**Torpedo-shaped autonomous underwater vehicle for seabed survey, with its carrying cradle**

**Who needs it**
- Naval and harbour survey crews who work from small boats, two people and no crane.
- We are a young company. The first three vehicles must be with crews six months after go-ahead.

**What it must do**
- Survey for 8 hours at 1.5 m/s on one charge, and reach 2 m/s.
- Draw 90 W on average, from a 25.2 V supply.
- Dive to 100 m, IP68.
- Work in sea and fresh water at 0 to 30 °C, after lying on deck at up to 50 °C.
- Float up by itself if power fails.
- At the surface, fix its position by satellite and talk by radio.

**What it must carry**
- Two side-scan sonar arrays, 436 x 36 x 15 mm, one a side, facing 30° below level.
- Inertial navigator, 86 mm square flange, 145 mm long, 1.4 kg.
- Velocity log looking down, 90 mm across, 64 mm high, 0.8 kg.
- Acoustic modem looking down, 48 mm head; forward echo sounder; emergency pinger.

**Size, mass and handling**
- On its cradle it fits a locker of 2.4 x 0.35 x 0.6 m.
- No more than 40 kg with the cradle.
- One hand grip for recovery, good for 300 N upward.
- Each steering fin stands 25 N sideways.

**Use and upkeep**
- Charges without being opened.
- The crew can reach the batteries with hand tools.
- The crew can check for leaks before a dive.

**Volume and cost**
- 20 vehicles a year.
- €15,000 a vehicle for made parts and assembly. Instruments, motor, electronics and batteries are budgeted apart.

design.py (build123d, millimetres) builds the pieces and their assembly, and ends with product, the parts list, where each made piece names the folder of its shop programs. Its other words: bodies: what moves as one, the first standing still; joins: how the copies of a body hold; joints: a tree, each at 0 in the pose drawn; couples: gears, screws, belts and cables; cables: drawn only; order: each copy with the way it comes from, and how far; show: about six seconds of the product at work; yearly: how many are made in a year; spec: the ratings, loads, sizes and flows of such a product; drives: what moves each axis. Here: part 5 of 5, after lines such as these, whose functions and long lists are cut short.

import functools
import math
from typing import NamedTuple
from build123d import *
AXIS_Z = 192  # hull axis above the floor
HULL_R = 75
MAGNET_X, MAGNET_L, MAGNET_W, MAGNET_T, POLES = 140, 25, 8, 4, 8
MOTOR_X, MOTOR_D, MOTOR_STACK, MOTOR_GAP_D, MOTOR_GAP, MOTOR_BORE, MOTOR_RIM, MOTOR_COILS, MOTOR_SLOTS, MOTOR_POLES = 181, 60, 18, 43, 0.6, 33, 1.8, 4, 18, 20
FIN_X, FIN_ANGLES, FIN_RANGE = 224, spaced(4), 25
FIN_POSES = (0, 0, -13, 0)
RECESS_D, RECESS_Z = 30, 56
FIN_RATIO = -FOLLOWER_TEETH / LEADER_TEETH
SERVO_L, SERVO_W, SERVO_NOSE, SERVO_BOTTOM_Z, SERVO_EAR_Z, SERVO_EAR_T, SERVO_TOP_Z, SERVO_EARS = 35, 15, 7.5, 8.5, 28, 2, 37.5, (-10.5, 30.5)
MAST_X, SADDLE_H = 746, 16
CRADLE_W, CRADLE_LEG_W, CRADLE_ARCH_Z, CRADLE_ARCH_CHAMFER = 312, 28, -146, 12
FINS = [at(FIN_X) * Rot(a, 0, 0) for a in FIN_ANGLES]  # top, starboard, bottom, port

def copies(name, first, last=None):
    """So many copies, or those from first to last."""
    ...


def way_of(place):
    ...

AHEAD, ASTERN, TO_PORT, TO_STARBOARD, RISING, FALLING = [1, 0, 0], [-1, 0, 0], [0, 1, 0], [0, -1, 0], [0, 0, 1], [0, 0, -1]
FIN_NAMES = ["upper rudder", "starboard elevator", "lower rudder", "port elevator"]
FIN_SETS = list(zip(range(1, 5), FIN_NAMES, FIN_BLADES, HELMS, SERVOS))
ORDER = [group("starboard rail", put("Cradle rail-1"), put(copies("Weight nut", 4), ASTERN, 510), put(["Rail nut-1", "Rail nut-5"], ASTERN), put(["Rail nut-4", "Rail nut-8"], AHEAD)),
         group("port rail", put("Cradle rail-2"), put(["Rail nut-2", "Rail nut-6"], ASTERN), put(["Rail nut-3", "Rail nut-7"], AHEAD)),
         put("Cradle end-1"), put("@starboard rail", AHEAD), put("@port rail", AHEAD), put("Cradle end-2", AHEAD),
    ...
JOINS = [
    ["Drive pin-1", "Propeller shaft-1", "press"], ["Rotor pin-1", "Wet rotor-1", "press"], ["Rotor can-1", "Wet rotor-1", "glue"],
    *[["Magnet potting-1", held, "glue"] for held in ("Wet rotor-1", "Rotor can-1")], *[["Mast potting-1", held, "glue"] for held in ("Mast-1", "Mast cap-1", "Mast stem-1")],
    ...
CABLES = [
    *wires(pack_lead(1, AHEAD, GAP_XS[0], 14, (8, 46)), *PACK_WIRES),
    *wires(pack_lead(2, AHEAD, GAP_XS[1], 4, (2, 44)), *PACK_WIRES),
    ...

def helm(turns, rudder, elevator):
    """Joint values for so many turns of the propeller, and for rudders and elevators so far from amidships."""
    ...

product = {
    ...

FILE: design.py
    "bodies": {
        "hull": ["Fin housing-1"],
        "propeller": ["Propeller-1", "Propeller collar-1", "Propeller shaft-1", "Drive pin-1", "Propeller washer-1", "Dome nut-1", "Collar screw-1",
                      "Thrust collar-1", "Thrust screw-1", "Wet rotor-1", "Rotor pin-1", "Rotor can-1", "Can O-ring-1", "Magnet potting-1", *copies("Inner magnet", POLES)],
        "motor": ["Rotor bell-1", "Motor rotor-1", *copies("Bearing outer ring", 2), *copies("Outer magnet", POLES)],
        **{name: [blade, f"Fin screw-{k}", f"Fin shaft-{k}", f"Follower gear-{k}", f"Follower screw-{k}"] for k, name, blade, _, _ in FIN_SETS},
        **{f"{name} servo": [f"Servo output-{k}", f"Leader gear-{k}", *copies("Leader screw", 2 * k - 1, 2 * k)] for k, name, _, _, _ in FIN_SETS},
    },
    "joins": JOINS,
    "joints": [
        {"name": "propeller", "type": "hinge", "on": "hull", "moves": "propeller", "at": [0, 0, AXIS_Z], "axis": ASTERN},
        {"name": "motor", "type": "hinge", "on": "hull", "moves": "motor", "at": [MOTOR_X, 0, AXIS_Z], "axis": ASTERN},
        *[{"name": name, "type": "hinge", "on": "hull", "moves": name, "at": list((fin_place * Pos(0, 0, RECESS_Z)).position), "axis": way_of(fin_place), "range": [-FIN_RANGE - pose, FIN_RANGE - pose]}
          for name, fin_place, pose in zip(FIN_NAMES, FINS, FIN_POSES)],
        *[{"name": f"{name} servo", "type": "hinge", "on": "hull", "moves": f"{name} servo", "at": list((servo * Pos(0, 0, SERVO_TOP_Z)).position), "axis": way_of(servo)}
          for _, name, _, _, servo in FIN_SETS],
    ],
    "couples": [
        {"follows": "motor", "drive": "propeller", "ratio": 1, "between": ["Outer magnet-1", "Inner magnet-1"]},  # no teeth: the magnets drive through the barrier cup, and slip at 3 N m
        *[{"follows": f"{name} servo", "drive": name, "ratio": FIN_RATIO, "between": [f"Leader gear-{k}", f"Follower gear-{k}"]} for k, name, _, _, _ in FIN_SETS],
    ],
    "drives": [
        {"joint": "propeller", "by": ["Motor stator-1", "Motor rotor-1"], "rated": 0.8, "peak": 1.2, "speed": 15000, "brake": False},
        *[{"joint": name, "by": [f"Servo case-{k}", f"Servo output-{k}"], "rated": 0.4, "peak": 1.1, "speed": 400, "brake": False} for k, name, _, _, _ in FIN_SETS],
    ],
    "cables": CABLES,
    "order": ORDER,
    "show": [
        {"light": True, "seconds": 0.5},
        {"move": helm(1, 0, 0), "seconds": 1},
        {"move": helm(3, 0, FIN_RANGE), "seconds": 1, "steady": True},
        {"move": helm(5, FIN_RANGE, 0), "seconds": 1, "steady": True},
        {"move": helm(7, -FIN_RANGE, 0), "seconds": 1, "steady": True},
        {"move": helm(9, 0, -FIN_RANGE), "seconds": 1, "steady": True},
        {"move": helm(10, 0, 0), "seconds": 1},
    ],
    "spec": {"size": [2100, CRADLE_W, None], "grams": 33000,  # 30 kg in air, and 3 kg estimated for the cradle
             "volts": 25.2, "watts": 90, "run_hours": 8, "ip": 68,
             "loads": [{"on": "Saddle-1", "newtons": 300, "way": RISING, "at": [MAST_X - 150, 0, AXIS_Z + HULL_R + 64]},  # lifted out by the handle
                       {"on": "Red fin-1", "newtons": 25, "way": TO_PORT, "at": [FIN_X - 5, 0, AXIS_Z + 105]}]},  # full rudder at top speed
}
